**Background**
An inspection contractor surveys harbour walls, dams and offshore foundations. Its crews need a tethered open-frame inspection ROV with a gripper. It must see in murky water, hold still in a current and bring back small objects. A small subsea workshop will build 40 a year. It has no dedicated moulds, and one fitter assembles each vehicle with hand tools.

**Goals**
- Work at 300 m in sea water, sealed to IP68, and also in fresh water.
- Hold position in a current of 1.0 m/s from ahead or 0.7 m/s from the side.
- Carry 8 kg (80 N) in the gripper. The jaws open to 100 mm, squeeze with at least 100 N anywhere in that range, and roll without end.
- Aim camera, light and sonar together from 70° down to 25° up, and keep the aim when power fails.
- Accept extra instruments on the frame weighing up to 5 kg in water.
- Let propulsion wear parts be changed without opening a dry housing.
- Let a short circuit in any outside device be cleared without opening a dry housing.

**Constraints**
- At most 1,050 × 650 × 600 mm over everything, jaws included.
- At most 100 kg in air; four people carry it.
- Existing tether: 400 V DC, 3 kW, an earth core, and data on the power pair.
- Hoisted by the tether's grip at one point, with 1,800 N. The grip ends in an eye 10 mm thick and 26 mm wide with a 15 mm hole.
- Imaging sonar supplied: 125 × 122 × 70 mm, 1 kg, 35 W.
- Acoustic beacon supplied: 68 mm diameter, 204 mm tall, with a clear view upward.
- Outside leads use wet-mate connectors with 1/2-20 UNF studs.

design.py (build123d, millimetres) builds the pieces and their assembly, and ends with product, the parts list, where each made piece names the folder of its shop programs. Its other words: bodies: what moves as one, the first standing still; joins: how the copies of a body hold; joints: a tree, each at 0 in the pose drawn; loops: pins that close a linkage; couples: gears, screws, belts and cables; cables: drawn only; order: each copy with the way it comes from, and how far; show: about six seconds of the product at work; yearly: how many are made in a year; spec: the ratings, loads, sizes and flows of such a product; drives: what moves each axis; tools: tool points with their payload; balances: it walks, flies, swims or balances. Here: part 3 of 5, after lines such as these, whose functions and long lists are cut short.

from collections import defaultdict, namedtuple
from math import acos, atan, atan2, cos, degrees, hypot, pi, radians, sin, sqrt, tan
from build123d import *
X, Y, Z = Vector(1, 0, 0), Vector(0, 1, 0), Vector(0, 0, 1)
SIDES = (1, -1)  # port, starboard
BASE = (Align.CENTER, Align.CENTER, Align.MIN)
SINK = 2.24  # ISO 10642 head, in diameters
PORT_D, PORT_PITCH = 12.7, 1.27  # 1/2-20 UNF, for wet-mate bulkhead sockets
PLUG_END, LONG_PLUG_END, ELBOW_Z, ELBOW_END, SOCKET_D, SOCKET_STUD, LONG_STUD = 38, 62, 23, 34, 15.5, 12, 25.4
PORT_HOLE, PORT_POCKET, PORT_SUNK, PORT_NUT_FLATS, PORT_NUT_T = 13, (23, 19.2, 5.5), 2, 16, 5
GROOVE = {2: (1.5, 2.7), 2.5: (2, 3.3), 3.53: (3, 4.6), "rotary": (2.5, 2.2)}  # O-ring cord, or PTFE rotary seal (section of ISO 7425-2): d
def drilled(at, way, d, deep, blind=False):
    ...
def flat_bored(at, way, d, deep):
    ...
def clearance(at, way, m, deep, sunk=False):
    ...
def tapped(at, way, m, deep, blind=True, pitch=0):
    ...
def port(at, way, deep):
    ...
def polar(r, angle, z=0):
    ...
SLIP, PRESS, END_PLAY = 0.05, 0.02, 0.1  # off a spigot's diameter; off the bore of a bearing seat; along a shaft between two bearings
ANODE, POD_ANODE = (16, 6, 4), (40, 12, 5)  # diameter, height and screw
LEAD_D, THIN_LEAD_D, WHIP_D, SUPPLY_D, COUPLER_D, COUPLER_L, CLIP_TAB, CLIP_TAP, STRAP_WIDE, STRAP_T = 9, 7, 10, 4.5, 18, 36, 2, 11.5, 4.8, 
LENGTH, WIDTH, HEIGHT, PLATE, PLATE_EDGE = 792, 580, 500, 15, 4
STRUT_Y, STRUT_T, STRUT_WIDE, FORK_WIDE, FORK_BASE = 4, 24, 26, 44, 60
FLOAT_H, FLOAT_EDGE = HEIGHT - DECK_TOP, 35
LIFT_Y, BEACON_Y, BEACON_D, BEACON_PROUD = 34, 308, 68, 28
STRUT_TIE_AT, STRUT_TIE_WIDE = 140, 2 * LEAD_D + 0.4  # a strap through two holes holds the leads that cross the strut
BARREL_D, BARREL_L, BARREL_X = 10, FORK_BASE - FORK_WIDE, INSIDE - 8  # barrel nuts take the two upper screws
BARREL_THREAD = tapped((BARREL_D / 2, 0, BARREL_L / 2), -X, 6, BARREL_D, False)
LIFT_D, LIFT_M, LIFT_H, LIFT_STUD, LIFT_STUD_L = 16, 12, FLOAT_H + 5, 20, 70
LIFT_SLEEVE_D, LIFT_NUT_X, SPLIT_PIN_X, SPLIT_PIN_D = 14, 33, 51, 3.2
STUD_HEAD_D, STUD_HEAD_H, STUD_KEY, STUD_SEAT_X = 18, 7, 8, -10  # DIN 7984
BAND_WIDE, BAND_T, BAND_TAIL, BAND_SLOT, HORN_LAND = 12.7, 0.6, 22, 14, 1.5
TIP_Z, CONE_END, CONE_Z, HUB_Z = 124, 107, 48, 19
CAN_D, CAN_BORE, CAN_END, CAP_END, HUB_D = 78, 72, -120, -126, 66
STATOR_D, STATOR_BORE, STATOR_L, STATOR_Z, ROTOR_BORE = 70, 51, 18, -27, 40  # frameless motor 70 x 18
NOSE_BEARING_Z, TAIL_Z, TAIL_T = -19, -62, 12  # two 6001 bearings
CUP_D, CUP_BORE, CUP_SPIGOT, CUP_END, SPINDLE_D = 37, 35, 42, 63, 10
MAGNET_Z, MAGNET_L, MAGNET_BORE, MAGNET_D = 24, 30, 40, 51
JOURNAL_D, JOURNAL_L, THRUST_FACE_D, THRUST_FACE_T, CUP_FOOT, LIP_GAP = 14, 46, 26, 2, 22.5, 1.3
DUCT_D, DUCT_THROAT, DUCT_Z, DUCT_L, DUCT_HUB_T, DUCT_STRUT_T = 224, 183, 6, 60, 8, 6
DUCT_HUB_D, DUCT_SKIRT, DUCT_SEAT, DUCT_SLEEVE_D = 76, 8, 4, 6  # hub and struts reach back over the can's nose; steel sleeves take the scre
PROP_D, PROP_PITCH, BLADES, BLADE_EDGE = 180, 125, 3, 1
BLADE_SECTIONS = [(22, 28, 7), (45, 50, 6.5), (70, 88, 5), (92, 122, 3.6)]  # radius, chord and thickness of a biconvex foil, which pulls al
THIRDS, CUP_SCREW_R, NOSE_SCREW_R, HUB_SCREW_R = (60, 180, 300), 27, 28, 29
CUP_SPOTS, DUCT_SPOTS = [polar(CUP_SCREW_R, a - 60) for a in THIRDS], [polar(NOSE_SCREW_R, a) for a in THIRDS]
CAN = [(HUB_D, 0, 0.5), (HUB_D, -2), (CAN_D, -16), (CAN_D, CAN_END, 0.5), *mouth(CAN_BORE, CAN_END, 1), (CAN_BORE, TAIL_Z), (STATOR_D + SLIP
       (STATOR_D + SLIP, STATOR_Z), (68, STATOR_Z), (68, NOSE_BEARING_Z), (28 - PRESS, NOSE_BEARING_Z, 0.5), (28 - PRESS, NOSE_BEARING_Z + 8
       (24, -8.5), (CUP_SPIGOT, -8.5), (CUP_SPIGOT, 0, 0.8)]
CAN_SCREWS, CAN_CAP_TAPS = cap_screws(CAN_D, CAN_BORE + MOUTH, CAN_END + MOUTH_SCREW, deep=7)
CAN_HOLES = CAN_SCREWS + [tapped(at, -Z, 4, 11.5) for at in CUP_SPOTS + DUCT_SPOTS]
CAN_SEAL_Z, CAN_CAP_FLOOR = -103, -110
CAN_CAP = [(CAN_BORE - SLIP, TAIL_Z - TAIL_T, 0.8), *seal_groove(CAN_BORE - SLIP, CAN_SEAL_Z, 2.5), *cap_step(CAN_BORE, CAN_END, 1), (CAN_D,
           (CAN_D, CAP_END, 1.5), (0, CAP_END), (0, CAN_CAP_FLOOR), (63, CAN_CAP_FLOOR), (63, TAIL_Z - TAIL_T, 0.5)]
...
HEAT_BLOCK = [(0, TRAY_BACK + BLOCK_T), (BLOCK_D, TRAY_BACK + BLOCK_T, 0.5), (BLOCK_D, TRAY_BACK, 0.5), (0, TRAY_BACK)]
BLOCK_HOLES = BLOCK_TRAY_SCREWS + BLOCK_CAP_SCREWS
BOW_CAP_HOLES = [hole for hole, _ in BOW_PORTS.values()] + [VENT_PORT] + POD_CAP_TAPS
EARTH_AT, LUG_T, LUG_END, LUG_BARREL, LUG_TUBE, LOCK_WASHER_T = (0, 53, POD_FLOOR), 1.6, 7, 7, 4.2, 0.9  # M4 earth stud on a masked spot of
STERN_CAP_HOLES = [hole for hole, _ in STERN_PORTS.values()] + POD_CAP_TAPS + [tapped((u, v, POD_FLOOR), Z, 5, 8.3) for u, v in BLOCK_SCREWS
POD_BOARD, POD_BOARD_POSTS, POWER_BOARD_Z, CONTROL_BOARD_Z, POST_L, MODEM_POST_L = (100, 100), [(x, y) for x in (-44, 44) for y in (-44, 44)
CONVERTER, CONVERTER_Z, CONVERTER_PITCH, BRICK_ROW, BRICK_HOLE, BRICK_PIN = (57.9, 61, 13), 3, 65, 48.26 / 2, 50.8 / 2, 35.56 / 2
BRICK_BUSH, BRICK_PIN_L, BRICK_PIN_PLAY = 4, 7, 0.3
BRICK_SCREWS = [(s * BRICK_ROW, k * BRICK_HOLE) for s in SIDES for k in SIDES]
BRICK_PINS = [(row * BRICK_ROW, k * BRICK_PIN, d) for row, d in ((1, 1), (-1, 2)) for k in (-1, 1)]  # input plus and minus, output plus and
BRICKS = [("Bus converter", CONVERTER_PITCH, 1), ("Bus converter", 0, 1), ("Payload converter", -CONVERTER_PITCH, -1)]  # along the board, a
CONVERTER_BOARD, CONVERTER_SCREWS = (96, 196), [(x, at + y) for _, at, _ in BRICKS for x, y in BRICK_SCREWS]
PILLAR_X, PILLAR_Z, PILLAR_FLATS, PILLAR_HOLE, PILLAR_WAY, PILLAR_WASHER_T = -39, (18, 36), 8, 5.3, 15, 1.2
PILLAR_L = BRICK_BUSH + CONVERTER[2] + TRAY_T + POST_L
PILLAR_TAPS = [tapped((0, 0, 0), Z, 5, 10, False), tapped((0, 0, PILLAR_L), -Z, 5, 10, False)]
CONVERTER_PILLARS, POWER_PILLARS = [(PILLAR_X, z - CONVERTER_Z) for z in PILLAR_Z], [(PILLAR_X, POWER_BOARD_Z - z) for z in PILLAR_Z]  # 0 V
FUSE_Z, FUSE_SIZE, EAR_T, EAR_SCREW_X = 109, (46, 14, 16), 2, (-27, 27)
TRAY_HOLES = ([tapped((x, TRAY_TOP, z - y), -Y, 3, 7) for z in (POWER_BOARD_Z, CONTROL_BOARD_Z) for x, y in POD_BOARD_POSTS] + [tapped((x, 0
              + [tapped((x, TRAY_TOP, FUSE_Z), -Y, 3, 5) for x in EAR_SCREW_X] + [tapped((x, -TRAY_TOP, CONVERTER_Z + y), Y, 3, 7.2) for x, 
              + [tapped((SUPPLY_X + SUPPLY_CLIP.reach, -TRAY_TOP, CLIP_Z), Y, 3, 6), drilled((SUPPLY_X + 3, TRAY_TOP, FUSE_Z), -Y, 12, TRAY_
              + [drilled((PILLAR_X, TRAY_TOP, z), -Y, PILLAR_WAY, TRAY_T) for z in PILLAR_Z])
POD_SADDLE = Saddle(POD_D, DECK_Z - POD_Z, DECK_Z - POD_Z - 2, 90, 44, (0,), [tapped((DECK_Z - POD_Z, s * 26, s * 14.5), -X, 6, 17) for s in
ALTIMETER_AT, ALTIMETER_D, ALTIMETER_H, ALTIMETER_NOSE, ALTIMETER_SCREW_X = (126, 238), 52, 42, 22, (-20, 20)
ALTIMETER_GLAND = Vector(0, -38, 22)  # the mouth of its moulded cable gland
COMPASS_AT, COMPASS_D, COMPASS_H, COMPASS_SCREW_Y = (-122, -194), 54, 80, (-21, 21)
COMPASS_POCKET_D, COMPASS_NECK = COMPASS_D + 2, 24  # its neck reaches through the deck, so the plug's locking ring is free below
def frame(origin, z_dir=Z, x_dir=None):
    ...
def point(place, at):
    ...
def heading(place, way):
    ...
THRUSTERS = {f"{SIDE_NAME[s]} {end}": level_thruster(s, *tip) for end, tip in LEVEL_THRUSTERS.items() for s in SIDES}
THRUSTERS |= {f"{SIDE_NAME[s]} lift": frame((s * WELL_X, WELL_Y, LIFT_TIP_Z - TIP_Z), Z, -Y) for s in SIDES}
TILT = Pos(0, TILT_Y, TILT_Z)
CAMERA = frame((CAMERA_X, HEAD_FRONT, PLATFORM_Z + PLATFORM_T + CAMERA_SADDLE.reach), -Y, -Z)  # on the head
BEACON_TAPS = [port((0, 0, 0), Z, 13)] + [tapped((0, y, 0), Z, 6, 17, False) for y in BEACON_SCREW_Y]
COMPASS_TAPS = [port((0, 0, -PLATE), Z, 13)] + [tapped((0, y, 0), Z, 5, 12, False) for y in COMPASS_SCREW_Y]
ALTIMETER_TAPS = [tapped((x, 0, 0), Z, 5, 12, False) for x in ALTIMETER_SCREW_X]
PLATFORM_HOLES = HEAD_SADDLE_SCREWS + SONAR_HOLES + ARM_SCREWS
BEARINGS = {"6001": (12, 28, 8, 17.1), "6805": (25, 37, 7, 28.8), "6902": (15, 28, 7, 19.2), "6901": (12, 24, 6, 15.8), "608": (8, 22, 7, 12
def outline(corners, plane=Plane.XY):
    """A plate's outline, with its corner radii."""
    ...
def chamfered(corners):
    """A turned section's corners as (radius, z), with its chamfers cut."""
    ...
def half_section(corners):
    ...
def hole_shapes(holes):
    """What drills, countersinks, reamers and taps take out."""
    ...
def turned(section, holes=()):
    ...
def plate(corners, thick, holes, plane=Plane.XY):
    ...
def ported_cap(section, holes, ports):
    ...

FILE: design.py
def saddle_block(s):
    horn = sqrt((s.d / 2) ** 2 - (s.wide / 2 - HORN_LAND) ** 2)
    with BuildPart() as saddle:
        with Locations((horn, 0, 0)):
            Box(s.reach - horn, s.wide, s.long, align=(Align.MIN, Align.CENTER, Align.CENTER))
        Cylinder(s.d / 2, s.long, rotation=(0, 0, 180), mode=Mode.SUBTRACT)
        with BuildSketch(Plane.XZ):
            with Locations(*[(s.foot + 4, z) for z in s.bands]):
                if s.reach - s.foot > 8:
                    RectangleRounded(8, BAND_SLOT + 6, 3.5)
                else:
                    Rectangle(8, BAND_SLOT)
        extrude(amount=s.wide, both=True, mode=Mode.SUBTRACT)
        add(hole_shapes(s.holes), mode=Mode.SUBTRACT)
    return saddle.part


def make_thruster_saddle():
    return saddle_block(THRUSTER_SADDLE)


def make_lift_saddle():
    return saddle_block(LIFT_SADDLE._replace(holes=LIFT_SADDLE.holes + [SADDLE_CLIP_HOLE]))


def make_lamp_saddle():
    return saddle_block(LAMP_SADDLE)


def make_camera_saddle():
    return saddle_block(CAMERA_SADDLE)


def make_gripper_saddle():
    return saddle_block(GRIPPER_SADDLE)


def make_pod_saddle():
    return saddle_block(POD_SADDLE)


# ================================================================ thruster
def make_motor_can():
    return turned(CAN, CAN_HOLES)


def make_can_cap():
    return turned(CAN_CAP, CAN_CAP_HOLES)


def make_bearing_plate():
    return turned(BEARING_PLATE, BEARING_PLATE_HOLES)


def make_motor_shaft():
    with BuildPart() as shaft:
        revolve(half_section(MOTOR_SHAFT), Axis.Z)
        with Locations((SHAFT_FLAT_X + 2, 0, SHAFT_FLAT_Z)):
            Box(4, 12, SHAFT_FLAT_L, mode=Mode.SUBTRACT)
    return shaft.part


def make_barrier_cup():
    return turned(BARRIER_CUP, BARRIER_CUP_HOLES)


def make_duct():
    *outside, throat_front, throat_back = chamfered(DUCT)
    with BuildPart() as duct:
        with BuildSketch(Plane.XZ):
            with BuildLine():
                Polyline(*outside)
                RadiusArc(outside[-1], throat_front, -FLARE_R)
                Line(throat_front, throat_back)
                RadiusArc(throat_back, outside[0], -FLARE_R)
            make_face()
        revolve(axis=Axis.Z)
        add(hole_shapes(DUCT_HOLES), mode=Mode.SUBTRACT)
    return duct.part


def make_duct_spider():
    with BuildPart() as spider:
        with Locations((0, 0, DUCT_Z - DUCT_SKIRT)):
            Cylinder(DUCT_HUB_D / 2, DUCT_SKIRT + DUCT_HUB_T, align=BASE)
            with PolarLocations(RING_SCREW_R, len(THIRDS), THIRDS[0]):
                Cylinder(5.7, DUCT_SKIRT, align=BASE)
        for angle in THIRDS:
            extrude(outline(SPIDER_ARM, Plane.XZ.rotated((0, 0, angle))), DUCT_STRUT_T / 2, both=True)
        with Locations((0, 0, DUCT_Z - DUCT_SKIRT)):
            Cylinder(HUB_D / 2 + 0.3, DUCT_SKIRT, align=BASE, mode=Mode.SUBTRACT)
        Hole(CUP_SPIGOT / 2 + 0.2)
        chamfer([e for e in spider.edges().filter_by(GeomType.CIRCLE) if abs(e.radius - CUP_SPIGOT / 2 - 0.2) < 0.01], 0.5)
        add(hole_shapes(SPIDER_HOLES), mode=Mode.SUBTRACT)
    return spider.part


def foil(chord, thick):
    with BuildSketch() as sketch:
        with BuildLine():
            for s in SIDES:
                ThreePointArc((-chord / 2, s * BLADE_EDGE / 2), (0, s * thick / 2), (chord / 2, s * BLADE_EDGE / 2))
                Line((s * chord / 2, -BLADE_EDGE / 2), (s * chord / 2, BLADE_EDGE / 2))
        make_face()
    return sketch.sketch

def propeller(hand):
    with BuildPart() as blade:
        for r, chord, thick in BLADE_SECTIONS:
            with BuildSketch(Plane.YZ.offset(r)):
                with Locations((0, (HUB_Z + CONE_Z) / 2)):
                    add(foil(chord, thick), rotation=hand * degrees(atan(PROP_PITCH / (2 * pi * r))))
        loft()
        Cylinder(PROP_D / 2, 2 * CONE_Z + 10, rotation=(0, 0, 180), mode=Mode.INTERSECT)
    with BuildPart() as prop:
        with Locations((0, 0, HUB_Z)):
            Cylinder(HUB_D / 2, CONE_Z - HUB_Z, rotation=(0, 0, 180), align=BASE)
        chamfer(prop.edges().sort_by(Axis.Z)[0], 0.5)
        with PolarLocations(0, BLADES):
            add(blade.part)
        revolve(half_section(PROP_BORE), Axis.Z, mode=Mode.SUBTRACT)
        add(hole_shapes(PROP_HOLES), mode=Mode.SUBTRACT)
    return prop.part


def make_right_propeller():
    return propeller(1)


def make_left_propeller():
    return propeller(-1)


def make_hub_cone():
    with BuildPart() as cone:
        with BuildSketch(Plane.XZ):
            with BuildLine():
                Polyline(*chamfered([(HUB_D, CONE_Z), *CONE_INSIDE, (CONE_TIP_D, CONE_END)]))
                RadiusArc((CONE_TIP_D / 2, CONE_END), (HUB_D / 2, CONE_Z), CONE_R)
            make_face()
        revolve(axis=Axis.Z)
        add(hole_shapes(CONE_HOLES), mode=Mode.SUBTRACT)
    return cone.part


def make_hub_bush():
    with BuildPart() as bush:
        revolve(half_section(HUB_BUSH), Axis.Z)
        Box(BUSH_BORE + 2 * FLUSH_DEEP, FLUSH_WIDE, CONE_END, align=BASE, mode=Mode.SUBTRACT)
        with Locations((0, 0, BUSH_FLANGE_Z - 2)):
            Box(HUB_D, FLUSH_WIDE, FLUSH_DEEP, align=BASE, mode=Mode.SUBTRACT)
    return bush.part


def make_thrust_ring():
    with BuildPart() as ring:
        revolve(half_section(THRUST_RING), Axis.Z)
        with Locations((0, 0, RING_Z)):
            Box(HUB_D, FLUSH_WIDE, FLUSH_DEEP, align=BASE, mode=Mode.SUBTRACT)
    return ring.part


def make_tip_cap():
    return turned(TIP_CAP)


def bare_board(size, posts, round_board, pillars=()):
    with BuildPart() as board:
        with BuildSketch():
            Circle(size / 2) if round_board else RectangleRounded(*size, 3)
            for spots, d in ((posts, 3.2), (pillars, PILLAR_HOLE)):
                for at in spots:
                    with Locations(at):
                        Circle(d / 2, mode=Mode.SUBTRACT)
        extrude(amount=BOARD_T)
    return board.part


def make_driver_board():
    with BuildPart() as board:
        add(bare_board(DRIVER_D, DRIVER_POSTS, True))
        with Locations(*PHASE_PADS):
            Hole(0.8)
    return board.part


# ================================================================ lamps and camera
def make_lamp_body():
    return turned(LAMP_BODY, LAMP_BODY_HOLES)


def make_lamp_bezel():
    return turned(LAMP_BEZEL)


def make_lamp_cap():
    return turned(LAMP_CAP, LAMP_CAP_HOLES)


def make_reflector():
    return turned(REFLECTOR)


def make_led_board():
    return bare_board(LED_BOARD_D, LED_SCREWS, True)


def make_camera_body():
    return turned(CAMERA_BODY, CAMERA_SCREWS)


def make_camera_hood():
    return turned(CAMERA_HOOD)


def make_camera_cap():
    return ported_cap(CAMERA_CAP, CAMERA_CAP_HOLES, [(CAMERA_PORT, CAMERA_KEY)])


# ================================================================ head and tilt unit
def make_head_platform():
    with BuildPart() as platform:
        extrude(outline(PLATFORM_OUTLINE, Plane.XY.offset(PLATFORM_Z)), PLATFORM_T)
        extrude(outline(PLATFORM_RELIEF, Plane.XY.offset(PLATFORM_Z)), RELIEF_DEEP, mode=Mode.SUBTRACT)
        add(hole_shapes(PLATFORM_HOLES), mode=Mode.SUBTRACT)
    return platform.part


def make_tilt_arm():
    with BuildPart() as arm:
        extrude(outline(ARM_OUTLINE), ARM_T / 2, both=True)
        Box(ARM_SQUARE, ARM_SQUARE, ARM_T, mode=Mode.SUBTRACT)
        add(hole_shapes(ARM_HOLES), mode=Mode.SUBTRACT)
    return arm.part


def make_pivot_arm():
    return plate(ARM_OUTLINE, ARM_T, ARM_HOLES + [PIVOT_HOLE])


def make_tilt_housing():
    with BuildPart() as housing:
        extrude(outline(TILT_OUTLINE, Plane.YZ), TILT_HALF, both=True)
        Cylinder(TILT_BORE / 2, 2 * TILT_HALF, rotation=(0, 90, 0), mode=Mode.SUBTRACT)
        with Locations((0, WORM_Y, TILT_FOOT)):
            for d, end in WORM_BORES:
                Cylinder(d / 2, end - TILT_FOOT, align=BASE, mode=Mode.SUBTRACT)
        with Locations((0, WORM_Y, dict(WORM_BORES)[WORM_ROOM])):
            Cone(WORM_ROOM / 2, 0, 0.3 * WORM_ROOM, align=BASE, mode=Mode.SUBTRACT)
        mouths = [e for f in (*housing.faces().sort_by(Axis.X)[::len(housing.faces()) - 1], housing.faces().sort_by(Axis.Z)[0]) for w in f.inner_wires() for e in w.edges()]
        chamfer(mouths, TILT_LEAD_IN)
        add(hole_shapes([TUBE_THREAD, *TILT_HOUSING_HOLES, *TILT_INNER_HOLES]), mode=Mode.SUBTRACT)
    return housing.part


def make_tilt_cap():
    return turned(TILT_CAP, TILT_CAP_HOLES)


def make_tilt_cover():
    return turned(TILT_COVER, TILT_CAP_HOLES)


def make_tilt_shaft():
    with BuildPart() as shaft:
        revolve(half_section(TILT_SHAFT), Axis.Z)
        with BuildSketch(Plane.XY.offset(ARM_X)):
            Circle(8)
            Rectangle(ARM_SQUARE - SLIP, ARM_SQUARE - SLIP, mode=Mode.SUBTRACT)
        extrude(amount=ARM_T, mode=Mode.SUBTRACT)
        add(hole_shapes(TILT_SHAFT_HOLES), mode=Mode.SUBTRACT)
    return shaft.part


def worm_socket():
    with BuildSketch(Plane((0, 0, WORM_END), polar(1, MOTOR_TURN), Z)) as sketch:
        Circle((TILT_MOTOR.shaft + WORM_SOCKET_PLAY) / 2)
        with Locations((TILT_MOTOR.flat + WORM_SOCKET_PLAY / 2, 0)):
            Rectangle(TILT_MOTOR.shaft, TILT_MOTOR.shaft, mode=Mode.SUBTRACT)
    return sketch.sketch


def make_worm():
    """Right-handed, one start; a gap faces the wheel (-y) at z = 0."""
    gap = [(r, WORM_LEAD / 4 + (r - WORM_PD / 2) * tan(radians(20))) for r in (WORM_ROOT / 2, WORM_OD / 2 + 0.3)]
    with BuildPart() as turn:
        with BuildLine():
            Helix(WORM_LEAD, WORM_LEAD, WORM_PD / 2)
        with BuildSketch(Plane.XZ):
            Polygon(*[(r, -w) for r, w in gap], *gap[::-1], align=None)
        sweep(is_frenet=True)
    with BuildPart() as worm:
        revolve(half_section(WORM), Axis.Z)
        for k in range(-3, 3):
            add(Pos(0, 0, k * WORM_LEAD) * Rot(0, 0, -90) * turn.part, mode=Mode.SUBTRACT)
        add(hole_shapes([WORM_PILOT]), mode=Mode.SUBTRACT)
        extrude(worm_socket(), WORM_SOCKET_L, mode=Mode.SUBTRACT)
    return worm.part


def make_motor_adapter():
    return turned(MOTOR_ADAPTER, ADAPTER_HOLES)


def make_motor_tube():
    return turned(MOTOR_TUBE, TUBE_SCREWS)


def make_tube_cap():
    return turned(TUBE_CAP, [TILT_PORT] + TUBE_CAP_TAPS)


# ================================================================ gripper
def make_gripper_tube():
    return turned(GRIPPER_TUBE, NOSE_SCREWS + TAIL_SCREWS)


def make_gripper_nose():
    return turned(GRIPPER_NOSE, NOSE_TAPS)


def make_gripper_cap():
    return turned(GRIPPER_CAP, GRIPPER_CAP_HOLES)


def make_wrist_spindle():
    return turned(WRIST_SPINDLE, WRIST_SPINDLE_HOLES)


def make_rod_guide():
    return turned(ROD_GUIDE)


def make_drive_nut():
    return turned(DRIVE_NUT, DRIVE_NUT_HOLES)


def make_thrust_spacer():
    return turned(THRUST_SPACER, THRUST_SPACER_HOLES)


def make_motor_flange():
    return turned(MOTOR_FLANGE, MOTOR_FLANGE_HOLES)


def make_motor_drum():
    return turned(MOTOR_DRUM, MOTOR_DRUM_HOLES)


def make_wrist_carrier():
    return turned(WRIST_CARRIER, WRIST_CARRIER_HOLES)


def make_push_rod():
    return turned(PUSH_ROD, PUSH_ROD_HOLES)


def make_palm():
    return plate(PALM_OUTLINE, 2 * JAW_HALF, PALM_HOLES, Plane.XZ)


def make_crosshead():
    return plate(CROSSHEAD_OUTLINE, 2 * CROSSHEAD_HALF, CROSSHEAD_HOLES, Plane.XZ)


def make_jaw_plate():
    with BuildPart() as jaw:
        extrude(outline(JAW_OUTLINE), JAW_T)
        for x, y, r in JAW_SCALLOPS:
            with Locations((x, y, JAW_T)):
                Hole(r)
        add(hole_shapes(JAW_HOLES), mode=Mode.SUBTRACT)
    return jaw.part


def make_jaw_tip():
    return plate(TIP_OUTLINE, 2 * (JAW_HALF - JAW_T), TIP_HOLES)


def make_jaw_link():
    with BuildPart() as link:
        with BuildSketch():
            SlotCenterPoint((Vector(PALM_PIN) + Vector(LINK_PIN)) / 2, LINK_PIN, LINK_WIDE)
        extrude(amount=LINK_T)
        add(hole_shapes(LINK_HOLES), mode=Mode.SUBTRACT)
    return link.part


def make_pivot_pin():
    return turned(PIVOT_PIN, PIVOT_PIN_HOLES)


def make_pivot_sleeve():
    return turned(PIVOT_SLEEVE)


# ================================================================ electronics pod
def make_pod_tube():
    return turned(POD_TUBE, POD_TUBE_HOLES)


def make_pod_bow_cap():
    return ported_cap(POD_CAP, BOW_CAP_HOLES, BOW_PORTS.values())


def make_pod_stern_cap():
    return ported_cap(POD_CAP, STERN_CAP_HOLES, STERN_PORTS.values())


def make_board_tray():
    return plate(TRAY_OUTLINE, TRAY_T, TRAY_HOLES, Plane.XZ)


def make_heat_block():
    return turned(HEAT_BLOCK, BLOCK_HOLES)


def make_converter_board():
    with BuildPart() as board:
        add(bare_board(CONVERTER_BOARD, CONVERTER_SCREWS, False, CONVERTER_PILLARS))
        add(hole_shapes([drilled((s * x, at + s * y, 0), Z, d + BRICK_PIN_PLAY, BOARD_T) for _, at, s in BRICKS for x, y, d in BRICK_PINS]), mode=Mode.SUBTRACT)
    return board.part


def make_power_board():
    return bare_board(POD_BOARD, POD_BOARD_POSTS, False, POWER_PILLARS)


def make_control_board():
    return bare_board(POD_BOARD, POD_BOARD_POSTS, False)

# ================================================================ bought parts
def make_screw(standard, d, length):
    socket_head, button_head = {3: 5.5, 4: 7, 5: 8.5, 6: 10, 8: 13}, {3: 5.7, 4: 7.6, 5: 9.5, 6: 10.5}
    key = {"ISO4762": {3: 2.5, 4: 3, 5: 4, 6: 5, 8: 6}, "ISO4026": {3: 1.5, 4: 2, 5: 2.5}}.get(standard, {3: 2, 4: 2.5, 5: 3, 6: 4, 8: 5})[d]
    top = {"ISO4762": d, "ISO7380": 0.55 * d}.get(standard, 0)
    shank = [(d, -length, min(0.12 * d, 0.6)), (0, -length), (0, top)]
    with BuildPart() as screw:
        if standard == "ISO7380":
            rim = button_head[d] / 2
            with BuildSketch(Plane.XZ):
                with BuildLine():
                    Polyline(*chamfered([(2 * rim, 0.15 * top), (2 * rim, 0), (d, 0), *shank, (1.25 * key, top)]))
                    RadiusArc((0.625 * key, top), (rim, 0.15 * top), rim)
                make_face()
            revolve(axis=Axis.Z)
        else:
            head = {"ISO4762": [(socket_head[d], d, 0.1 * d), (socket_head[d], 0), (d, 0)], "ISO10642": [(SINK * d, 0), (d, (1 - SINK) * d / 2)], "ISO4026": [(d, 0)]}
            revolve(half_section(head[standard] + shank), Axis.Z)
        with BuildSketch(Plane.XY.offset(top)):
            RegularPolygon(key / 2, 6, major_radius=False)
        extrude(amount=-0.45 * d, mode=Mode.SUBTRACT)
    return screw.part


def make_nut(d, locking=True):
    flats, high, over_all = {4: (7, 3.2, 5), 8: (13, 6.8, 9.2), 12: (18, 10.8, 14.4)}[d]
    with BuildPart() as nut:
        with BuildSketch():
            RegularPolygon(flats / 2, 6, major_radius=False)
        extrude(amount=high)
        revolve(half_section([(0, high), (0.98 * flats, high), (1.2 * flats, high - 0.07 * flats), (1.2 * flats, 0.07 * flats), (0.98 * flats, 0), (0, 0)]), Axis.Z, mode=Mode.INTERSECT)
        if locking:
            revolve(half_section([(0, over_all), (0.94 * flats, over_all, 0.07 * flats), (0.94 * flats, high), (0, high)]), Axis.Z)
        Hole(d / 2)
    return nut.part


def make_ring(bore, outside, high, edge=0):
    corners = [(outside, high), (outside, 0), (bore, 0), (bore, high)]
    return turned([(*c, edge) for c in corners] if edge else corners)


def make_dowel(d, length):
    return turned([(0, length), (d, length, 0.3), (d, 0, 0.3), (0, 0)])


def make_bearing(name, inner):
    bore, outside, wide, split = BEARINGS[name]
    return turned([(split, wide), (split, 0), (bore, 0, 0.3), (bore, wide, 0.3)] if inner else [(outside, wide, 0.3), (outside, 0, 0.3), (split + 0.1, 0), (split + 0.1, wide)])


def make_race_washer(bore, outside):
    """One washer of a thrust ball bearing, its groove upward."""
    with BuildPart() as washer:
        add(make_ring(bore, outside, (NUT_BEARING_T - 0.55 * NUT_BALL) / 2, 0.3))
        with Locations((0, 0, NUT_BEARING_T / 2 + 0.02 * (NUT_BALL - 1))):
            Torus((NUT_BEARING_BORE + NUT_BEARING_D) / 4, 0.52 * NUT_BALL, mode=Mode.SUBTRACT)
    return washer.part


def make_ball_cage():
    track = (NUT_BEARING_BORE + NUT_BEARING_D) / 4
    with BuildPart() as cage:
        Cylinder(track + 0.58 * NUT_BALL, 0.35 * NUT_BALL)
        Cylinder(track - 0.58 * NUT_BALL, NUT_BEARING_T, mode=Mode.SUBTRACT)
        with PolarLocations(track, NUT_BALLS):
            Sphere(NUT_BALL / 2)
    return cage.part


def make_worm_wheel():
    """Throated: the tips and the gaps curve round the hob, which is larger than the worm."""
    pitch_r = MODULE * WHEEL_TEETH / 2
    base_r, hob_x, flank = pitch_r * cos(radians(20)), pitch_r + HOB_PD / 2, (pitch_r - 1.25 * MODULE, pitch_r, pitch_r + 1.3 * MODULE)

    def half_gap(r):
        involute = lambda a: tan(a) - a
        return degrees((pi * MODULE / 2 + BACKLASH) / (2 * pitch_r) - involute(radians(20)) + involute(acos(min(base_r / r, 1))))

    with BuildPart() as gap:
        with BuildSketch():
            with BuildLine():
                for s in SIDES:
                    ThreePointArc(*[polar(r, s * half_gap(r)) for r in flank])
                for r in flank[::2]:
                    Line(polar(r, half_gap(r)), polar(r, -half_gap(r)))
            make_face()
        revolve(axis=Axis((hob_x, 0, 0), Y))
    with BuildPart() as wheel:
        revolve(half_section(WHEEL_BLANK), Axis.Z)
        Torus(hob_x, HOB_PD / 2 - MODULE, mode=Mode.SUBTRACT)
        with PolarLocations(0, WHEEL_TEETH, 180 / WHEEL_TEETH):
            add(gap.part, rotation=(-LEAD_ANGLE, 0, 0), mode=Mode.SUBTRACT)
        add(hole_shapes(WHEEL_HOLES), mode=Mode.SUBTRACT)
    return wheel.part


def make_angle_sensor_case():
    with BuildPart() as case:
        add(make_ring(ANGLE_SENSOR_HUB + 0.1, TILT_BORE - 0.1, ANGLE_SENSOR_T, 0.3))
        with Locations(ANGLE_SENSOR_TAGS):
            Box(TILT_BORE, TILT_BORE, ANGLE_SENSOR_T, align=(Align.MIN, Align.MAX, Align.MIN), mode=Mode.SUBTRACT)
    return case.part


def make_anode(d, high, m):
    return turned([(0, high), (d, high, high / 5), (d, 0), (0, 0)], [clearance((0, 0, high), -Z, m, high, True)])


def make_o_ring(bore, cord):
    with BuildPart() as ring:
        Torus((bore + cord) / 2, cord / 2)
    return ring.part


def make_standoff(length):
    with BuildPart() as post:
        revolve(half_section([(0, length - 6), (3, length - 6), (3, length), (6.49, length, 0.44), (6.49, 0, 0.44), (2.35, 0), (2.35, -0.75), (3, -0.75), (3, -6, 0.3), (0, -6)]), Axis.Z)
        with BuildSketch():
            RegularPolygon(2.75, 6, major_radius=False, rotation=30)
        extrude(amount=length, both=True, mode=Mode.INTERSECT)
    return post.part


def make_barrel_nut():
    with BuildPart() as nut:
        add(make_dowel(BARREL_D, BARREL_L))
        Box(BARREL_D, 1.2, 1.5, align=BASE, mode=Mode.SUBTRACT)
        add(hole_shapes([BARREL_THREAD]), mode=Mode.SUBTRACT)
    return nut.part


def make_lift_stud():
    with BuildPart() as stud:
        revolve(half_section([(0, STUD_HEAD_H), (STUD_HEAD_D, STUD_HEAD_H, 1), (STUD_HEAD_D, 0), (LIFT_M, 0), (LIFT_M, -LIFT_STUD_L, 1), (0, -LIFT_STUD_L)]), Axis.Z)
        with BuildSketch(Plane.XY.offset(STUD_HEAD_H)):
            RegularPolygon(STUD_KEY / 2, 6, major_radius=False)
        extrude(amount=-5, mode=Mode.SUBTRACT)
        with Locations((0, 0, STUD_SEAT_X - SPLIT_PIN_X)):
            Cylinder(SPLIT_PIN_D / 2, STUD_HEAD_D, rotation=(90, 0, 0), mode=Mode.SUBTRACT)
    return stud.part


def make_split_pin():
    """Through the lift stud, whose axis is z, with its legs bent apart."""
    wire, half, eye = 1.2, LIFT_M / 2, 2.8
    with BuildPart() as pin:
        with BuildSketch():
            Rectangle(2 * wire, LIFT_M + 2)
            with Locations((0, half + eye)):
                Circle(eye)
                Circle(eye - wire, mode=Mode.SUBTRACT)
            for s in SIDES:
                with Locations(polar(4, 270 + 60 * s) - Y * (half + 0.6)):
                    Rectangle(8, wire, rotation=270 + 60 * s)
        extrude(amount=1, both=True)
    return pin.part


def hexagon(flats, high, holes):
    with BuildPart() as piece:
        with BuildSketch():
            RegularPolygon(flats / 2, 6, major_radius=False)
        extrude(amount=high)
        add(hole_shapes(holes), mode=Mode.SUBTRACT)
    return piece.part


def make_socket_nut():
    return hexagon(PORT_NUT_FLATS, PORT_NUT_T, [port((0, 0, 0), Z, PORT_NUT_T)])


def make_bus_pillar():
    return hexagon(PILLAR_FLATS, PILLAR_L, PILLAR_TAPS)


def make_band_clamp(s, screw_angle):
    """A worm-drive band round a cylinder and the foot of its saddle."""
    def loop(more):
        r, corner = s.d / 2 + more, Vector(s.foot + more, s.wide / 2 + more)
        leave = degrees(atan2(corner.Y, corner.X) + acos(r / corner.length))
        with BuildSketch() as sketch:
            with BuildLine():
                Polyline(polar(r, -leave), (corner.X, -corner.Y), corner, polar(r, leave))
                ThreePointArc(polar(r, leave), (-r, 0), polar(r, -leave))
            make_face()
        return sketch.sketch

    r = s.d / 2 + BAND_T
    with BuildPart() as clamp:
        extrude(loop(BAND_T), BAND_WIDE / 2, both=True)
        with Locations(frame(polar(r + 4, screw_angle), polar(1, screw_angle + 90), Z)):
            Cylinder(4.3, 16)
            Cylinder(2.5, 23)
            with Locations((0, 3.2, 0)):
                Box(BAND_WIDE, 2.6, 14)
                Box(BAND_WIDE, BAND_T, BAND_TAIL, align=(Align.CENTER, Align.CENTER, Align.MAX))  # the band's free end
        with BuildSketch(Plane(polar(r + 4, screw_angle), Z, polar(1, screw_angle + 90)).offset(10)):
            RegularPolygon(4, 6, major_radius=False)
        extrude(amount=5)
        extrude(loop(0), BAND_WIDE, both=True, mode=Mode.SUBTRACT)
        with PolarLocations(r, 10, screw_angle + degrees(14 / r) * (1 if screw_angle < 180 else -3.4), degrees(35 / r)):
            Box(3, 1.4, 7, mode=Mode.SUBTRACT)
    return clamp.part


def make_socket(stud=SOCKET_STUD, stud_d=PORT_D):
    with BuildPart() as socket:
        with BuildSketch():
            RegularPolygon(9.5, 6, major_radius=False)
        extrude(amount=7)
        revolve(half_section([(0, 19), (SOCKET_D, 19, 0.6), (SOCKET_D, 0), (stud_d, 0), (stud_d, -stud, 0.6), (0, -stud)]), Axis.Z)
        with BuildSketch(Plane.XY.offset(19)):
            Circle(4.5)
            with Locations((4.5, 0)):
                Rectangle(2, 2, mode=Mode.SUBTRACT)  # key
        extrude(amount=-8, mode=Mode.SUBTRACT)
    return socket.part


def make_locking_plug(end=PLUG_END):
    with BuildPart() as plug:
        revolve(half_section([(0, end), (23, end, 2.5), (23, 7, 0.5), (SOCKET_D, 7), (SOCKET_D, 19.5), (0, 19.5)]), Axis.Z)
        with Locations((0, 0, end)):
            with PolarLocations(12.3, 12):
                Cylinder(1.8, 28, mode=Mode.SUBTRACT)
    return plug.part


def make_elbow_plug():
    with BuildPart() as plug:
        revolve(half_section([(0, ELBOW_Z + 10), (23, ELBOW_Z + 10, 2), (23, 7, 0.5), (0, 7)]), Axis.Z)
        with Locations(frame((0, 0, ELBOW_Z), X)):
            Cone(7.5, 5.5, ELBOW_END, align=BASE)
        Cylinder(SOCKET_D / 2, 19.5, align=BASE, mode=Mode.SUBTRACT)
    return plug.part


def make_port_plug(high=6):
    with BuildPart() as plug:
        with BuildSketch():
            RegularPolygon(9.5, 6, major_radius=False)
        extrude(amount=6)
        revolve(half_section([(0, high), (16, high, 1), (16, 0), (PORT_D, 0), (PORT_D, -SOCKET_STUD, 0.6), (0, -SOCKET_STUD)]), Axis.Z)
    return plug.part


def make_stator():
    with BuildPart() as stack:
        revolve(half_section([(STATOR_D, STATOR_L, 0.3), (STATOR_D, 0, 0.3), (STATOR_BORE, 0), (STATOR_BORE, STATOR_L)]), Axis.Z)
        with PolarLocations(STATOR_BORE / 2, 18):
            Box(2.4, 1.2, STATOR_L, align=BASE, mode=Mode.SUBTRACT)
    return stack.part


def make_windings():
    with BuildPart() as windings:
        for z, way in ((0, -1), (STATOR_L, 1)):
            revolve(half_section([(STATOR_D - 4, z), (STATOR_D - 4, z + 5 * way, 1.5), (STATOR_BORE + 2.6, z + 5 * way, 1.5), (STATOR_BORE + 2.6, z)]), Axis.Z)
    return windings.part


def make_motor_rotor():
    outer = STATOR_BORE / 2 - 0.6
    with BuildPart() as rotor:
        with Locations((0, 0, STATOR_L / 2)):
            Cylinder(outer, STATOR_L + 4)
            Cylinder(ROTOR_BORE / 2, STATOR_L + 4, mode=Mode.SUBTRACT)
            with PolarLocations(outer, 20):
                Box((outer - ROTOR_BORE / 2) * 1.1, 0.5, STATOR_L + 4, mode=Mode.SUBTRACT)  # between the magnets
    return rotor.part


def make_inner_magnet():
    return turned([(CUP_BORE - 1, MAGNET_Z + MAGNET_L, 0.5), (CUP_BORE - 1, MAGNET_Z, 0.5), (22, MAGNET_Z), (22, 12), (10, 12, 0.4), (10, MAGNET_Z + MAGNET_L)], [MAGNET_SET_HOLE])


def motor_holes(m):
    return [tapped(polar(m.pcd / 2, a), -Z, 3, m.deep, False) for a in QUARTERS]


def make_gearbox(m):
    with BuildPart() as box:
        revolve(half_section([(0, m.boss_h), (m.boss, m.boss_h), (m.boss, 0), (m.d, 0, 0.4), (m.d, -m.gear, 0.4), (0, -m.gear)]), Axis.Z)
        with BuildSketch(Plane.XY.offset(-m.deep - 1), Plane.XY.offset(2 - m.gear)):
            Circle(m.d / 2)
            Circle(m.d / 2 - 0.4, mode=Mode.SUBTRACT)
        extrude(amount=0.5, mode=Mode.SUBTRACT)  # joints of front cover, ring gear and motor flange
        Cylinder(m.shaft / 2 + 0.1, 2 * m.deep, mode=Mode.SUBTRACT)
        add(hole_shapes(motor_holes(m)), mode=Mode.SUBTRACT)
    return box.part


def make_dc_motor(m):
    can_l = m.long - m.gear
    with BuildPart() as motor:
        with Locations((0, 0, -m.long)):
            Cylinder(m.can / 2, can_l, align=BASE)
        fillet(motor.edges().group_by(Axis.Z)[0], m.can * 0.03)
        with Locations((0, 0, can_l * 0.45 - m.long)):
            Cylinder(m.can / 2 + 0.08, can_l * 0.6)  # flux ring
        with Locations((0, 0, -m.long - 1)):
            Cylinder(m.can * 0.16, 2)  # rear bearing
        with Locations(*[(s * TERMINAL_SPREAD * m.can, 0, -m.long - TERMINAL_L) for s in SIDES]):
            Box(0.5, m.can * 0.09, TERMINAL_L + 1, align=BASE)
    return motor.part


def make_gearbox_shaft(m):
    with BuildPart() as shaft:
        revolve(half_section([(0, m.out), (m.shaft, m.out, 0.4), (m.shaft, -m.deep), (0, -m.deep)]), Axis.Z)
        with Locations((m.flat, 0, m.out - m.cut)):
            Box(m.shaft, m.shaft, m.cut, align=BASE, mode=Mode.SUBTRACT)
    return shaft.part


def make_cable_tie():
    with BuildPart() as tie:
        with BuildSketch():
            SlotCenterToCenter(LEAD_D + 0.4, LEAD_D + 2.6)
            with Locations((LEAD_D + 3, 0)):
                Rectangle(5, 5)
            SlotCenterToCenter(LEAD_D + 0.4, LEAD_D + 0.2, mode=Mode.SUBTRACT)
        extrude(amount=STRAP_WIDE / 2, both=True)
    return tie.part


def strapped(d, angle):
    """Where a lead lies on a cylinder, over its band clamps."""
    return polar(d / 2 + BAND_T + LEAD_D / 2, angle)


def make_round_tie(d, angles):
    """A cable tie drawn tight round a cylinder and the leads that run along it."""
    rounds = []
    for before, angle in zip([angles[-1] - 360, *angles], angles):
        rounds += [(Vector(), d / 2)] * (angle - before > 60) + [(strapped(d, angle), LEAD_D / 2)]
    pairs = list(zip(rounds, rounds[1:] + rounds[:1]))
    leaving = [degrees(atan2((b - a).Y, (b - a).X) - acos((r - s) / (b - a).length)) for (a, r), (b, s) in pairs]

    def loop(more):
        with BuildSketch() as sketch:
            with BuildLine():
                for k, ((a, r), (b, s)) in enumerate(pairs):
                    start, turn = leaving[k - 1], (leaving[k] - leaving[k - 1]) % 360
                    ThreePointArc(*[a + polar(r + more, start + turn * n / 2) for n in range(3)])
                    Line(a + polar(r + more, leaving[k]), b + polar(s + more, leaving[k]))
            make_face()
        return sketch.sketch

    with BuildPart() as tie:
        extrude(loop(STRAP_T), STRAP_WIDE / 2, both=True)
        with PolarLocations(d / 2 + 3, 1, 90):
            Box(5, 5, STRAP_WIDE)
        extrude(loop(0), STRAP_WIDE, both=True, mode=Mode.SUBTRACT)
    return tie.part


def make_strut_tie():
    """Through a strut, which lies along x, and over the two leads that cross its +y face."""
    def loop(more):
        x, y, r = STRUT_TIE_WIDE / 2 + more, STRUT_WIDE / 2 + more, LEAD_D / 2 + more
        return outline([(-x, -y), (x, -y), (x, y + LEAD_D, r), (-x, y + LEAD_D, r)])

    with BuildPart() as tie:
        extrude(loop(STRAP_T), STRAP_WIDE / 2, both=True)
        with Locations((0, -STRUT_WIDE / 2 - 3)):
            Box(5, 5, STRAP_WIDE)
        extrude(loop(0), STRAP_WIDE, both=True, mode=Mode.SUBTRACT)
    return tie.part


def make_rod_seal(d, high):
    return turned([((ROD_D + d) / 2, 0.55 * high), (d - 2.4, high), (d - 1, high), (d, high - 0.9), (d - 0.4, 0.4 * high), (d - 0.6, 0),
                   (ROD_D + 0.6, 0), (ROD_D + 0.4, 0.4 * high), (ROD_D - SLIP, high - 0.9), (ROD_D + 1, high), (ROD_D + 2.4, high)])


def make_rotary_seal(shaft):
    """A PTFE ring on the shaft, and the O-ring behind it as it lies squeezed in the groove."""
    deep, wide = GROOVE["rotary"]
    back, root, top = round(shaft) + 2, round(shaft) + 2 * deep, wide - 0.1
    return turned([(shaft, top, 0.2), (back, top), (back, top - 0.1), (root, top - 0.1, 0.6), (root, 0.1, 0.6), (back, 0.1), (back, 0), (shaft, 0, 0.2)])


def make_dome_glass():
    with BuildPart() as glass:
        with BuildSketch(Plane.XZ):
            with BuildLine():
                Polyline((25, LAMP_GLASS_T), (LAMP_GLASS_D / 2 - 0.4, LAMP_GLASS_T), (LAMP_GLASS_D / 2, LAMP_GLASS_T - 0.4), (LAMP_GLASS_D / 2, 0), (21, 0))
                RadiusArc((21, 0), (0, 10), -27.1)
                Line((0, 10), (0, 15))
                RadiusArc((0, 15), (25, LAMP_GLASS_T), 36.3)
            make_face()
        revolve(axis=Axis.Z)
    return glass.part


def make_flat_glass(d, thick):
    return turned([(0, thick), (d, thick, 0.4), (d, 0, 0.4), (0, 0)])


def make_thermal_pad():
    with BuildPart() as pad:
        Cylinder(PAD_D / 2 - 0.5, PAD_T, align=BASE)
    return pad.part


def make_lamp_driver():
    with BuildPart() as driver:
        Box(32, 20, 13, align=BASE)
        fillet(driver.edges().filter_by(Axis.Z), 1.5)
    return driver.part


def make_camera_module():
    with BuildPart() as module:
        with BuildSketch():
            RectangleRounded(40, 40, 3)
            with Locations(*CAMERA_POSTS):
                Circle(1.6, mode=Mode.SUBTRACT)
        extrude(amount=BOARD_T)
        Box(24, 24, 12, align=BASE)
        revolve(half_section([(0, 53), (22, 53), (30, 56), (34, 56, 0.5), (34, 42), (29, 42), (29, 34), (32, 34), (32, 24), (26, 24), (26, 12), (0, 12)]), Axis.Z)
    return module.part


def make_sonar():
    """Upside down under the platform: the receiver's long window above, the curved transmitter below."""
    middle = PLATFORM_Z - SONAR_RX_H / 2
    with BuildPart() as sonar:
        for y, high, drop in ((SONAR_FRONT, 32, 3), (SONAR_FRONT + 16, SONAR_RX_H, 0), (SONAR_FRONT + SONAR_L, SONAR_RX_H, 0)):
            with BuildSketch(Plane.XZ.offset(-y)):
                with Locations((0, middle - drop)):
                    RectangleRounded(SONAR_W, high, 11)
        loft(ruled=True)
        with BuildSketch(Plane.XY.offset(PLATFORM_Z - SONAR_H)) as chin:
            with Locations((0, SONAR_FRONT + 70)):
                Circle(54)
            with Locations((0, SONAR_FRONT + 35)):
                Rectangle(96, 62, mode=Mode.INTERSECT)
            fillet(chin.vertices(), 6)
        extrude(amount=SONAR_H - SONAR_RX_H + 1)
        fillet(sonar.faces().sort_by(Axis.Z)[0].edges(), 3)
        with BuildSketch(Plane.XZ.offset(-SONAR_FRONT)):
            with Locations((0, middle - 3)):
                RectangleRounded(SONAR_W - 6, 26, 8)
                RectangleRounded(SONAR_W - 14, 13, 3, mode=Mode.SUBTRACT)
        extrude(amount=-0.8, mode=Mode.SUBTRACT)
        add(hole_shapes(SONAR_TAPS), mode=Mode.SUBTRACT)
    return sonar.part


def make_beacon():
    top = FLOAT_H + BEACON_PROUD
    with BuildPart() as beacon:
        revolve(half_section([(0, top), (BEACON_D - 2, top), (BEACON_D, FLOAT_H), (BEACON_D, FLOAT_H - 20), (64, FLOAT_H - 26), (64, 0, 1), (0, 0)]), Axis.Z)
        fillet(beacon.edges().sort_by(Axis.Z)[-1], 4)
        with Locations((0, 0, top - 17)):
            with PolarLocations(BEACON_D / 2 + 9, 7, 20):
                Sphere(14, mode=Mode.SUBTRACT)
        add(hole_shapes(BEACON_TAPS), mode=Mode.SUBTRACT)
    return beacon.part


def make_altimeter():
    with BuildPart() as sounder:
        revolve(half_section([(0, ALTIMETER_H + 10), (6, ALTIMETER_H + 10, 1), (6, ALTIMETER_H), (ALTIMETER_D - 4, ALTIMETER_H, 4), (ALTIMETER_D - 4, 30), (ALTIMETER_D, 30, 1),
                              (ALTIMETER_D, 0, 2), (ALTIMETER_NOSE, 0), (ALTIMETER_NOSE, 1 - PLATE, 1), (0, 1 - PLATE)]), Axis.Z)
        with Locations(Plane(ALTIMETER_GLAND, z_dir=Y)):
            Cone(4.5, 6.5, 14, align=BASE)
        add(hole_shapes(ALTIMETER_TAPS), mode=Mode.SUBTRACT)
    return sounder.part


def make_earth_lug():
    with BuildPart() as lug:
        with BuildSketch():
            SlotCenterPoint((LUG_END / 2, 0), (LUG_END, 0), 8)
            Circle(2.15, mode=Mode.SUBTRACT)
        extrude(amount=LUG_T)
        with BuildSketch(Plane.XY.offset(LUG_T)):
            with Locations((LUG_END, 0)):
                Circle(LUG_TUBE / 2)
                Circle(1.3, mode=Mode.SUBTRACT)
        extrude(amount=LUG_BARREL)
    return lug.part


def make_lock_washer(bore, outside, thick):
    with BuildPart() as washer:
        Cylinder(outside / 2, thick, align=BASE)
        Hole(bore / 2)
        Box(outside, 0.3, outside, align=(Align.MIN, Align.CENTER, Align.CENTER), mode=Mode.SUBTRACT)
    return washer.part


def make_converter():
    with BuildPart() as brick:
        with BuildSketch():
            RectangleRounded(*CONVERTER[:2], 2)
        extrude(amount=CONVERTER[2])
        with Locations(*BRICK_SCREWS):
            Cylinder(2.75, CONVERTER[2] + BRICK_BUSH, align=BASE)
            Hole(1.7)
        for x, y, d in BRICK_PINS:
            with Locations((x, y)):
                Cylinder(d / 2, CONVERTER[2] + BRICK_PIN_L, align=BASE)
    return brick.part


def make_input_fuse():
    with BuildPart() as case:
        with BuildSketch():
            RectangleRounded(62, 14, 2)
            with Locations(*[(x, 0) for x in EAR_SCREW_X]):
                Circle(1.7, mode=Mode.SUBTRACT)
        extrude(amount=EAR_T)
        Box(*FUSE_SIZE, align=BASE)
    return case.part


def make_cable_clip(c):
    r = c.d / 2 + c.wall
    with BuildPart() as clip:
        with BuildSketch(Plane.XZ):
            with Locations((-c.reach, 0)):
                Rectangle(c.reach + c.wide / 2, CLIP_TAB, align=(Align.MIN, Align.MIN))
            with Locations((-c.reach, r)):
                Circle(r)
                Circle(c.d / 2, mode=Mode.SUBTRACT)
        extrude(amount=c.wide / 2, both=True)
        Hole(c.m / 2 + 0.2)
    return clip.part


def make_toothed_washer():
    with BuildPart() as washer:
        with BuildSketch():
            Circle(4)
            Circle(2.15, mode=Mode.SUBTRACT)
            with PolarLocations(4, 8):
                Rectangle(1.6, 1, mode=Mode.SUBTRACT)
        extrude(amount=BOND_WASHER_T)
    return washer.part


def make_compass():
    return turned([(0, COMPASS_H), (COMPASS_D, COMPASS_H, 2), (COMPASS_D, 0, 1), (COMPASS_NECK, 0), (COMPASS_NECK, -PLATE, 0.5), (0, -PLATE)],
                  COMPASS_TAPS + [flat_bored((0, 0, COMPASS_H), -Z, 10, 3)])  # the pressure port is on top


def make_modem():
    with BuildPart() as modem:
        add(bare_board(POD_BOARD, POD_BOARD_POSTS, False))
        with Locations((0, 36, BOARD_T)):
            Box(64, 21, 13, align=BASE)  # Ethernet jacks
        with Locations((0, -15, BOARD_T)):
            Box(45, 40, 8, align=BASE)  # shielded power-line modem
    return modem.part


# ================================================================ the copies, in the order in which they go together
places, bodies, joins, joints, couples, loops, drives, cables = defaultdict(list), defaultdict(list, frame=[]), [], [], [], [], [], []
HERE = Location()
SCREW_STANDARD = {"Cap screw": "ISO4762", "Button screw": "ISO7380", "Sunk screw": "ISO10642", "Set screw": "ISO4026"}


class Bench:
    """A unit that is built up in its own coordinates. Each copy is noted with its place, its body and the way it comes in."""

    def __init__(self, name, place=HERE, body="frame"):
        self.name, self.place, self.body, self.steps = name, place, body, []

    def aside(self, name, body=None, at=HERE):
        return Bench(f"{self.name} {name}", self.place * at, body or self.body)

    def note(self, piece, at=HERE, body=None):
        places[piece].append(self.place * at)
        name = f"{piece}-{len(places[piece])}"
        bodies[body or self.body].append(name)
        return name

    def step(self, names, way, travel):
        self.steps.append({"put": names, "from": heading(self.place, way), "travel": travel} if self.steps else {"put": names})

    def put(self, piece, *spots, way=Z, travel=60, body=None):
        names = [self.note(piece, at, body) for at in spots or [HERE]]
        self.step(names, way, travel)
        return names[0] if len(names) == 1 else names

    def take(self, unit, way, travel):
        self.steps.append({"group": unit.name, "steps": unit.steps})
        self.steps.append({"put": ["@" + unit.name], "from": heading(self.place, way), "travel": travel})

    def screws(self, piece, holes, body=None):
        """A screw in each hole; those that point the same way go in at one step."""
        d, length = map(float, piece.split(" M")[1].split("x"))
        ways = defaultdict(list)
        for h in holes:
            ways[tuple(round(v, 6) for v in -h.way)].append(frame(h.at + h.way * max(h.sink - SINK * d, 0) / 2, -h.way))
        for way, spots in ways.items():
            self.put(piece, *spots, way=way, travel=length + 2, body=body)

    def o_ring(self, d, z, cord, way=Z):
        deep, wide = GROOVE[cord]
        return self.put(f"O-ring {d - 2 * deep:g}x{cord:g}", Pos(0, 0, z - wide / 2), way=way, travel=40)

    def gear_motor(self, name, z, turning, way=Z, travel=0):
        names = [self.note(f"{name} {part}", Pos(0, 0, z), body) for part, body in (("gearbox", None), ("motor", None), ("gearbox shaft", turning))]
        self.step(names, way, travel)
        return names[0], names[2]

    def bearing(self, size, at, shaft, turning, way=Z, still=None, travel=70):
        inner, outer = self.note(f"Bearing {size} inner", at, turning), self.note(f"Bearing {size} outer", at, still or "frame")
        self.step([inner, outer], way, travel)
        if shaft:
            joins.append([inner, shaft, "press"])
        return outer

    def anode(self, hole, piece="Anode", screw="Sunk screw M4x12", high=ANODE[1], body=None):
        for part, rise in ((piece, 0), (screw, high)):
            self.put(part, frame(hole.at - hole.way * rise, -hole.way), way=-hole.way, travel=2 * high + 2, body=body)

    def washered_screws(self, piece, washer, thick, holes, body=None):
        self.put(washer, *[frame(h.at, -h.way) for h in holes], way=-holes[0].way, travel=10, body=body)
        self.screws(piece, [h._replace(at=h.at - h.way * thick) for h in holes], body)

    def socket(self, hole, piece="Bulkhead socket", at=HERE):
        """Screws a socket into a port, and gives its place in the vehicle."""
        spot = at * frame(hole.at, -hole.way, Z if abs(hole.way.Z) < 0.5 else X)
        self.put(piece, spot, way=heading(spot, Z), travel=20)
        return self.place * spot

    def keyed_socket(self, hole, key):
        """Puts a socket through a plain port, with its key aimed, and the nut behind it."""
        spot = frame(hole.at, -hole.way, key)
        self.put("Long bulkhead socket", spot, way=-hole.way, travel=LONG_STUD + 4)
        self.put("Socket nut", frame(hole.at + hole.way * hole.deep, hole.way, key), way=hole.way, travel=45)
        return self.place * spot

    def clip(self, piece, c, place, hole, tab):
        """Screws a P-clip on, and gives the place of the lead in it, which runs along y."""
        spot = place * frame(hole.at, -hole.way, tab)
        for part, z in ((piece, 0), (f"Button screw M{c.m}x12", CLIP_TAB)):
            self.put(part, spot * Pos(0, 0, z), way=heading(spot, Z), travel=14)
        return self.place * spot * Pos(-c.reach, 0, c.d / 2 + c.wall)

    def tie(self, piece, at, held):
        joins.append([self.note(piece, at), held, "tie"])
        self.steps.append({"put": joins[-1][:1], "in_place": "tied"})

    def clamp(self, piece, saddle, seat, held, holder, body=None):
        names = [self.note(piece, seat * Pos(0, 0, z), body) for z in saddle.bands]
        self.steps.append({"put": names, "in_place": "opened"})
        joins.extend([name, other, "clamp"] for name in names for other in (held, holder))

    def wire(self, d, *spots, finish="red plastic", body=None):
        cables.append({"d": d, "finish": finish, "through": [[body or self.body, point(self.place, at)] for at in spots]})

    def joint(self, name, on, moves, at=(0, 0, 0), axis=Z, kind="hinge", **more):
        joints.append({"name": name, "type": kind, "on": on, "moves": moves, "at": point(self.place, at), "axis": heading(self.place, axis), **more})


FLIP = Rot(180, 0, 0)
POLES = ((1, "red plastic"), (-1, "black plastic"))
sockets = {}

def build_thruster(name, hand, blade_angle):
    unit, spin, dry = Bench(f"{name} thruster", THRUSTERS[name]), f"{name} propeller", f"{name} rotor"
    can = unit.put("Motor can")
    motor = Pos(0, 0, STATOR_Z) * FLIP
    stator = unit.note("Motor stator", motor)
    unit.step([stator, unit.note("Motor windings", motor)], -Z, 110)
    armature = unit.aside("armature", dry)
    shaft = armature.put("Motor shaft")
    rotor = armature.put("Motor rotor", motor, way=-Z)
    joins.append([armature.bearing("6001", Pos(0, 0, NOSE_BEARING_Z), shaft, dry), can, "press"])
    armature.bearing("6001", Pos(0, 0, TAIL_Z - 8), shaft, dry, -Z)
    unit.take(armature, -Z, 180)
    tail, board_z = unit.aside("driver"), TAIL_Z - TAIL_T - POST_L
    tail.put("Bearing plate")
    tail.put("Standoff M3x8", *[Pos(x, y, TAIL_Z - TAIL_T) * FLIP for x, y in DRIVER_POSTS], way=-Z, travel=10)
    tail.put("Driver board", Pos(0, 0, board_z) * FLIP, way=-Z, travel=10)
    tail.put("Button screw M3x6", *[Pos(x, y, board_z - BOARD_T) * FLIP for x, y in DRIVER_POSTS], way=-Z, travel=10)
    unit.take(tail, -Z, 70)
    cap = unit.aside("cap")
    cap.put("Can cap")
    cap.o_ring(CAN_BORE, CAN_SEAL_Z, 2.5)
    sockets[name] = cap.socket(CAN_PORT)
    cap.anode(CAN_ANODE)
    unit.take(cap, -Z, 60)
    unit.screws("Sunk screw M3x8", CAN_SCREWS)
    inner = unit.put("Inner magnet rotor", body=dry)
    unit.put("Set screw M4x6", frame((SHAFT_FLAT_X + 6, 0, SHAFT_FLAT_Z), X), way=X, travel=10, body=dry)
    cup = unit.aside("barrier")
    cup.put("Barrier cup")
    cup.o_ring(CUP_SPIGOT, CUP_SEAL_Z, 2, way=-Z)
    unit.take(cup, Z, 70)
    unit.screws("Sunk screw M4x16", CUP_SCREWS)
    nozzle = unit.aside("nozzle")
    nozzle.put("Duct")
    nozzle.put("Duct spider", way=-Z, travel=20)
    nozzle.screws("Sunk screw M4x20", RING_SCREWS)
    unit.take(nozzle, Z, 120)
    unit.put("Duct sleeve", *[Pos(at + Z * DUCT_Z) for at in DUCT_SPOTS], travel=12)
    unit.washered_screws("Button screw M4x20", "Washer M4", 0.8, DUCT_SCREWS)
    unit.put("Ceramic washer", Pos(0, 0, CUP_END), travel=55)
    unit.put("Ceramic sleeve", Pos(0, 0, CUP_END + THRUST_FACE_T), travel=55)
    hub = unit.aside("hub", spin, Rot(0, 0, blade_angle))
    cone = hub.put("Hub cone")
    bush = hub.put("Hub bush", way=-Z, travel=70)
    outer = hub.put("Outer magnet ring", Pos(0, 0, MAGNET_Z), way=-Z, travel=20)
    prop = hub.put("Right propeller" if hand > 0 else "Left propeller", way=-Z, travel=40)
    hub.washered_screws("Cap screw M3x40", "Washer M3", 0.5, PROP_HOLES)
    unit.take(hub, Z, 110)
    unit.put("Thrust ring", travel=15)
    unit.put("Tip cap", travel=15)
    unit.put("Cap screw M5x16", Pos(0, 0, TIP_Z - 5.5), travel=25)
    joins.extend([[stator, can, "glue"], [rotor, shaft, "glue"], [bush, cone, "press"], [outer, prop, "glue"]])
    unit.joint(spin, "frame", spin, (0, 0, (BUSH_FLANGE_Z + CONE_END) / 2))
    unit.joint(dry, "frame", dry, (0, 0, NOSE_BEARING_Z))
    couples.append({"follows": dry, "drive": spin, "ratio": 1, "between": [inner, outer], "unit": True})  # no gearing: magnets drive through the barrier cup's wall
    drives.append({"joint": spin, "by": [stator, rotor], "rated": 1.25, "peak": 1.85, "speed": 1120 * 6})  # the driver's comparator cuts the phases at 11 A
    unit.wire(4, (0, 0, CAP_END + SOCKET_STUD), (0, 0, board_z - BOARD_T))
    for s, d, finish in ((1, 4, "red plastic"), (-1, 2.5, "grey plastic")):  # three phases; Hall sensors
        unit.wire(d, (s * (MOTOR_LEAD_X + 2), 0, board_z), (s * MOTOR_LEAD_X, 0, TAIL_Z - 6), (s * (MOTOR_LEAD_X - 3), 0, STATOR_Z - STATOR_L - 5), finish=finish)
    return unit, can


def build_lamp(name, place, body, glass, chained=False):
    unit = Bench(name, place, body)
    housing = unit.put("Lamp body")
    unit.put("Thermal pad", Pos(0, 0, LED_Z - PAD_T), travel=30)
    unit.put("LED board", Pos(0, 0, LED_Z), travel=30)
    unit.put("Button screw M3x6", *[Pos(x, y, LED_Z + BOARD_T) for x, y in LED_SCREWS], travel=35)
    unit.put("Reflector", travel=30)
    unit.put("O-ring 43x1.5", Pos(0, 0, (RIM_Z + LAMP_GLASS_Z) / 2), travel=10)
    unit.put("O-ring 50x2", Pos(0, 0, LAMP_GLASS_Z - 0.75), travel=10)
    unit.put(glass, Pos(0, 0, LAMP_GLASS_Z), travel=10)
    unit.put("Lamp bezel", travel=35)
    joins.append([unit.put("Lamp driver", Pos(0, -3, LAMP_WALL_Z) * FLIP, way=-Z, travel=90), housing, "glue"])
    cap = unit.aside("cap")
    cap.put("Lamp cap")
    cap.o_ring(LAMP_BORE, LAMP_SEAL_Z, 2.5)
    sockets[name] = cap.socket(LAMP_PORTS[0])
    sockets[name + " out"] = cap.socket(LAMP_PORTS[1], "Bulkhead socket" if chained else "Blanking plug")
    cap.anode(LAMP_ANODE)
    unit.take(cap, -Z, 30)
    unit.screws("Sunk screw M3x10", LAMP_SCREWS)
    for s, finish in POLES:
        for hole in LAMP_PORTS[:1 + chained]:
            unit.wire(1.5, hole.at + (0, s, SOCKET_STUD), hole.at + (0, s, 30), (hole.at.X, s - 3, LAMP_WALL_Z - 13), finish=finish)
        loop = [(3, -13), (5, -21), (12, -24), (LED_LEAD[1], -16), (LED_LEAD[1], 0), (LED_LEAD[1], LED_Z - LAMP_WALL_Z)]
        unit.wire(1.5, *[(-2.1 * s, y, LAMP_WALL_Z + z) for y, z in loop], finish=finish)
    return unit, housing


def build_camera():
    unit = Bench("camera", TILT * CAMERA, "head")
    housing = unit.put("Camera body")
    unit.put("O-ring 60x2", Pos(0, 0, CAMERA_GLASS_Z - 0.75), travel=10)
    unit.put("Camera glass", Pos(0, 0, CAMERA_GLASS_Z), travel=10)
    unit.put("Camera hood", travel=30)
    cap, board_z = unit.aside("cap"), CAMERA_CAP_Z + CAMERA_POST_L
    cap.put("Camera cap")
    cap.o_ring(CAMERA_BORE, CAMERA_SEAL_Z, 2.5)
    sockets["camera"] = cap.keyed_socket(CAMERA_PORT, CAMERA_KEY)
    cap.anode(CAMERA_ANODE)
    cap.put("Standoff M3x40", *[Pos(x, y, CAMERA_CAP_Z) for x, y in CAMERA_POSTS], travel=10)
    cap.put("Camera module", Pos(0, 0, board_z), travel=10)
    cap.put("Button screw M3x6", *[Pos(x, y, board_z + BOARD_T) for x, y in CAMERA_POSTS], travel=10)
    unit.take(cap, -Z, 120)
    unit.screws("Sunk screw M3x10", CAMERA_SCREWS)
    unit.wire(4, CAMERA_PORT.at + Z * LONG_STUD, (0, 0, board_z), finish="grey plastic")
    return unit, housing
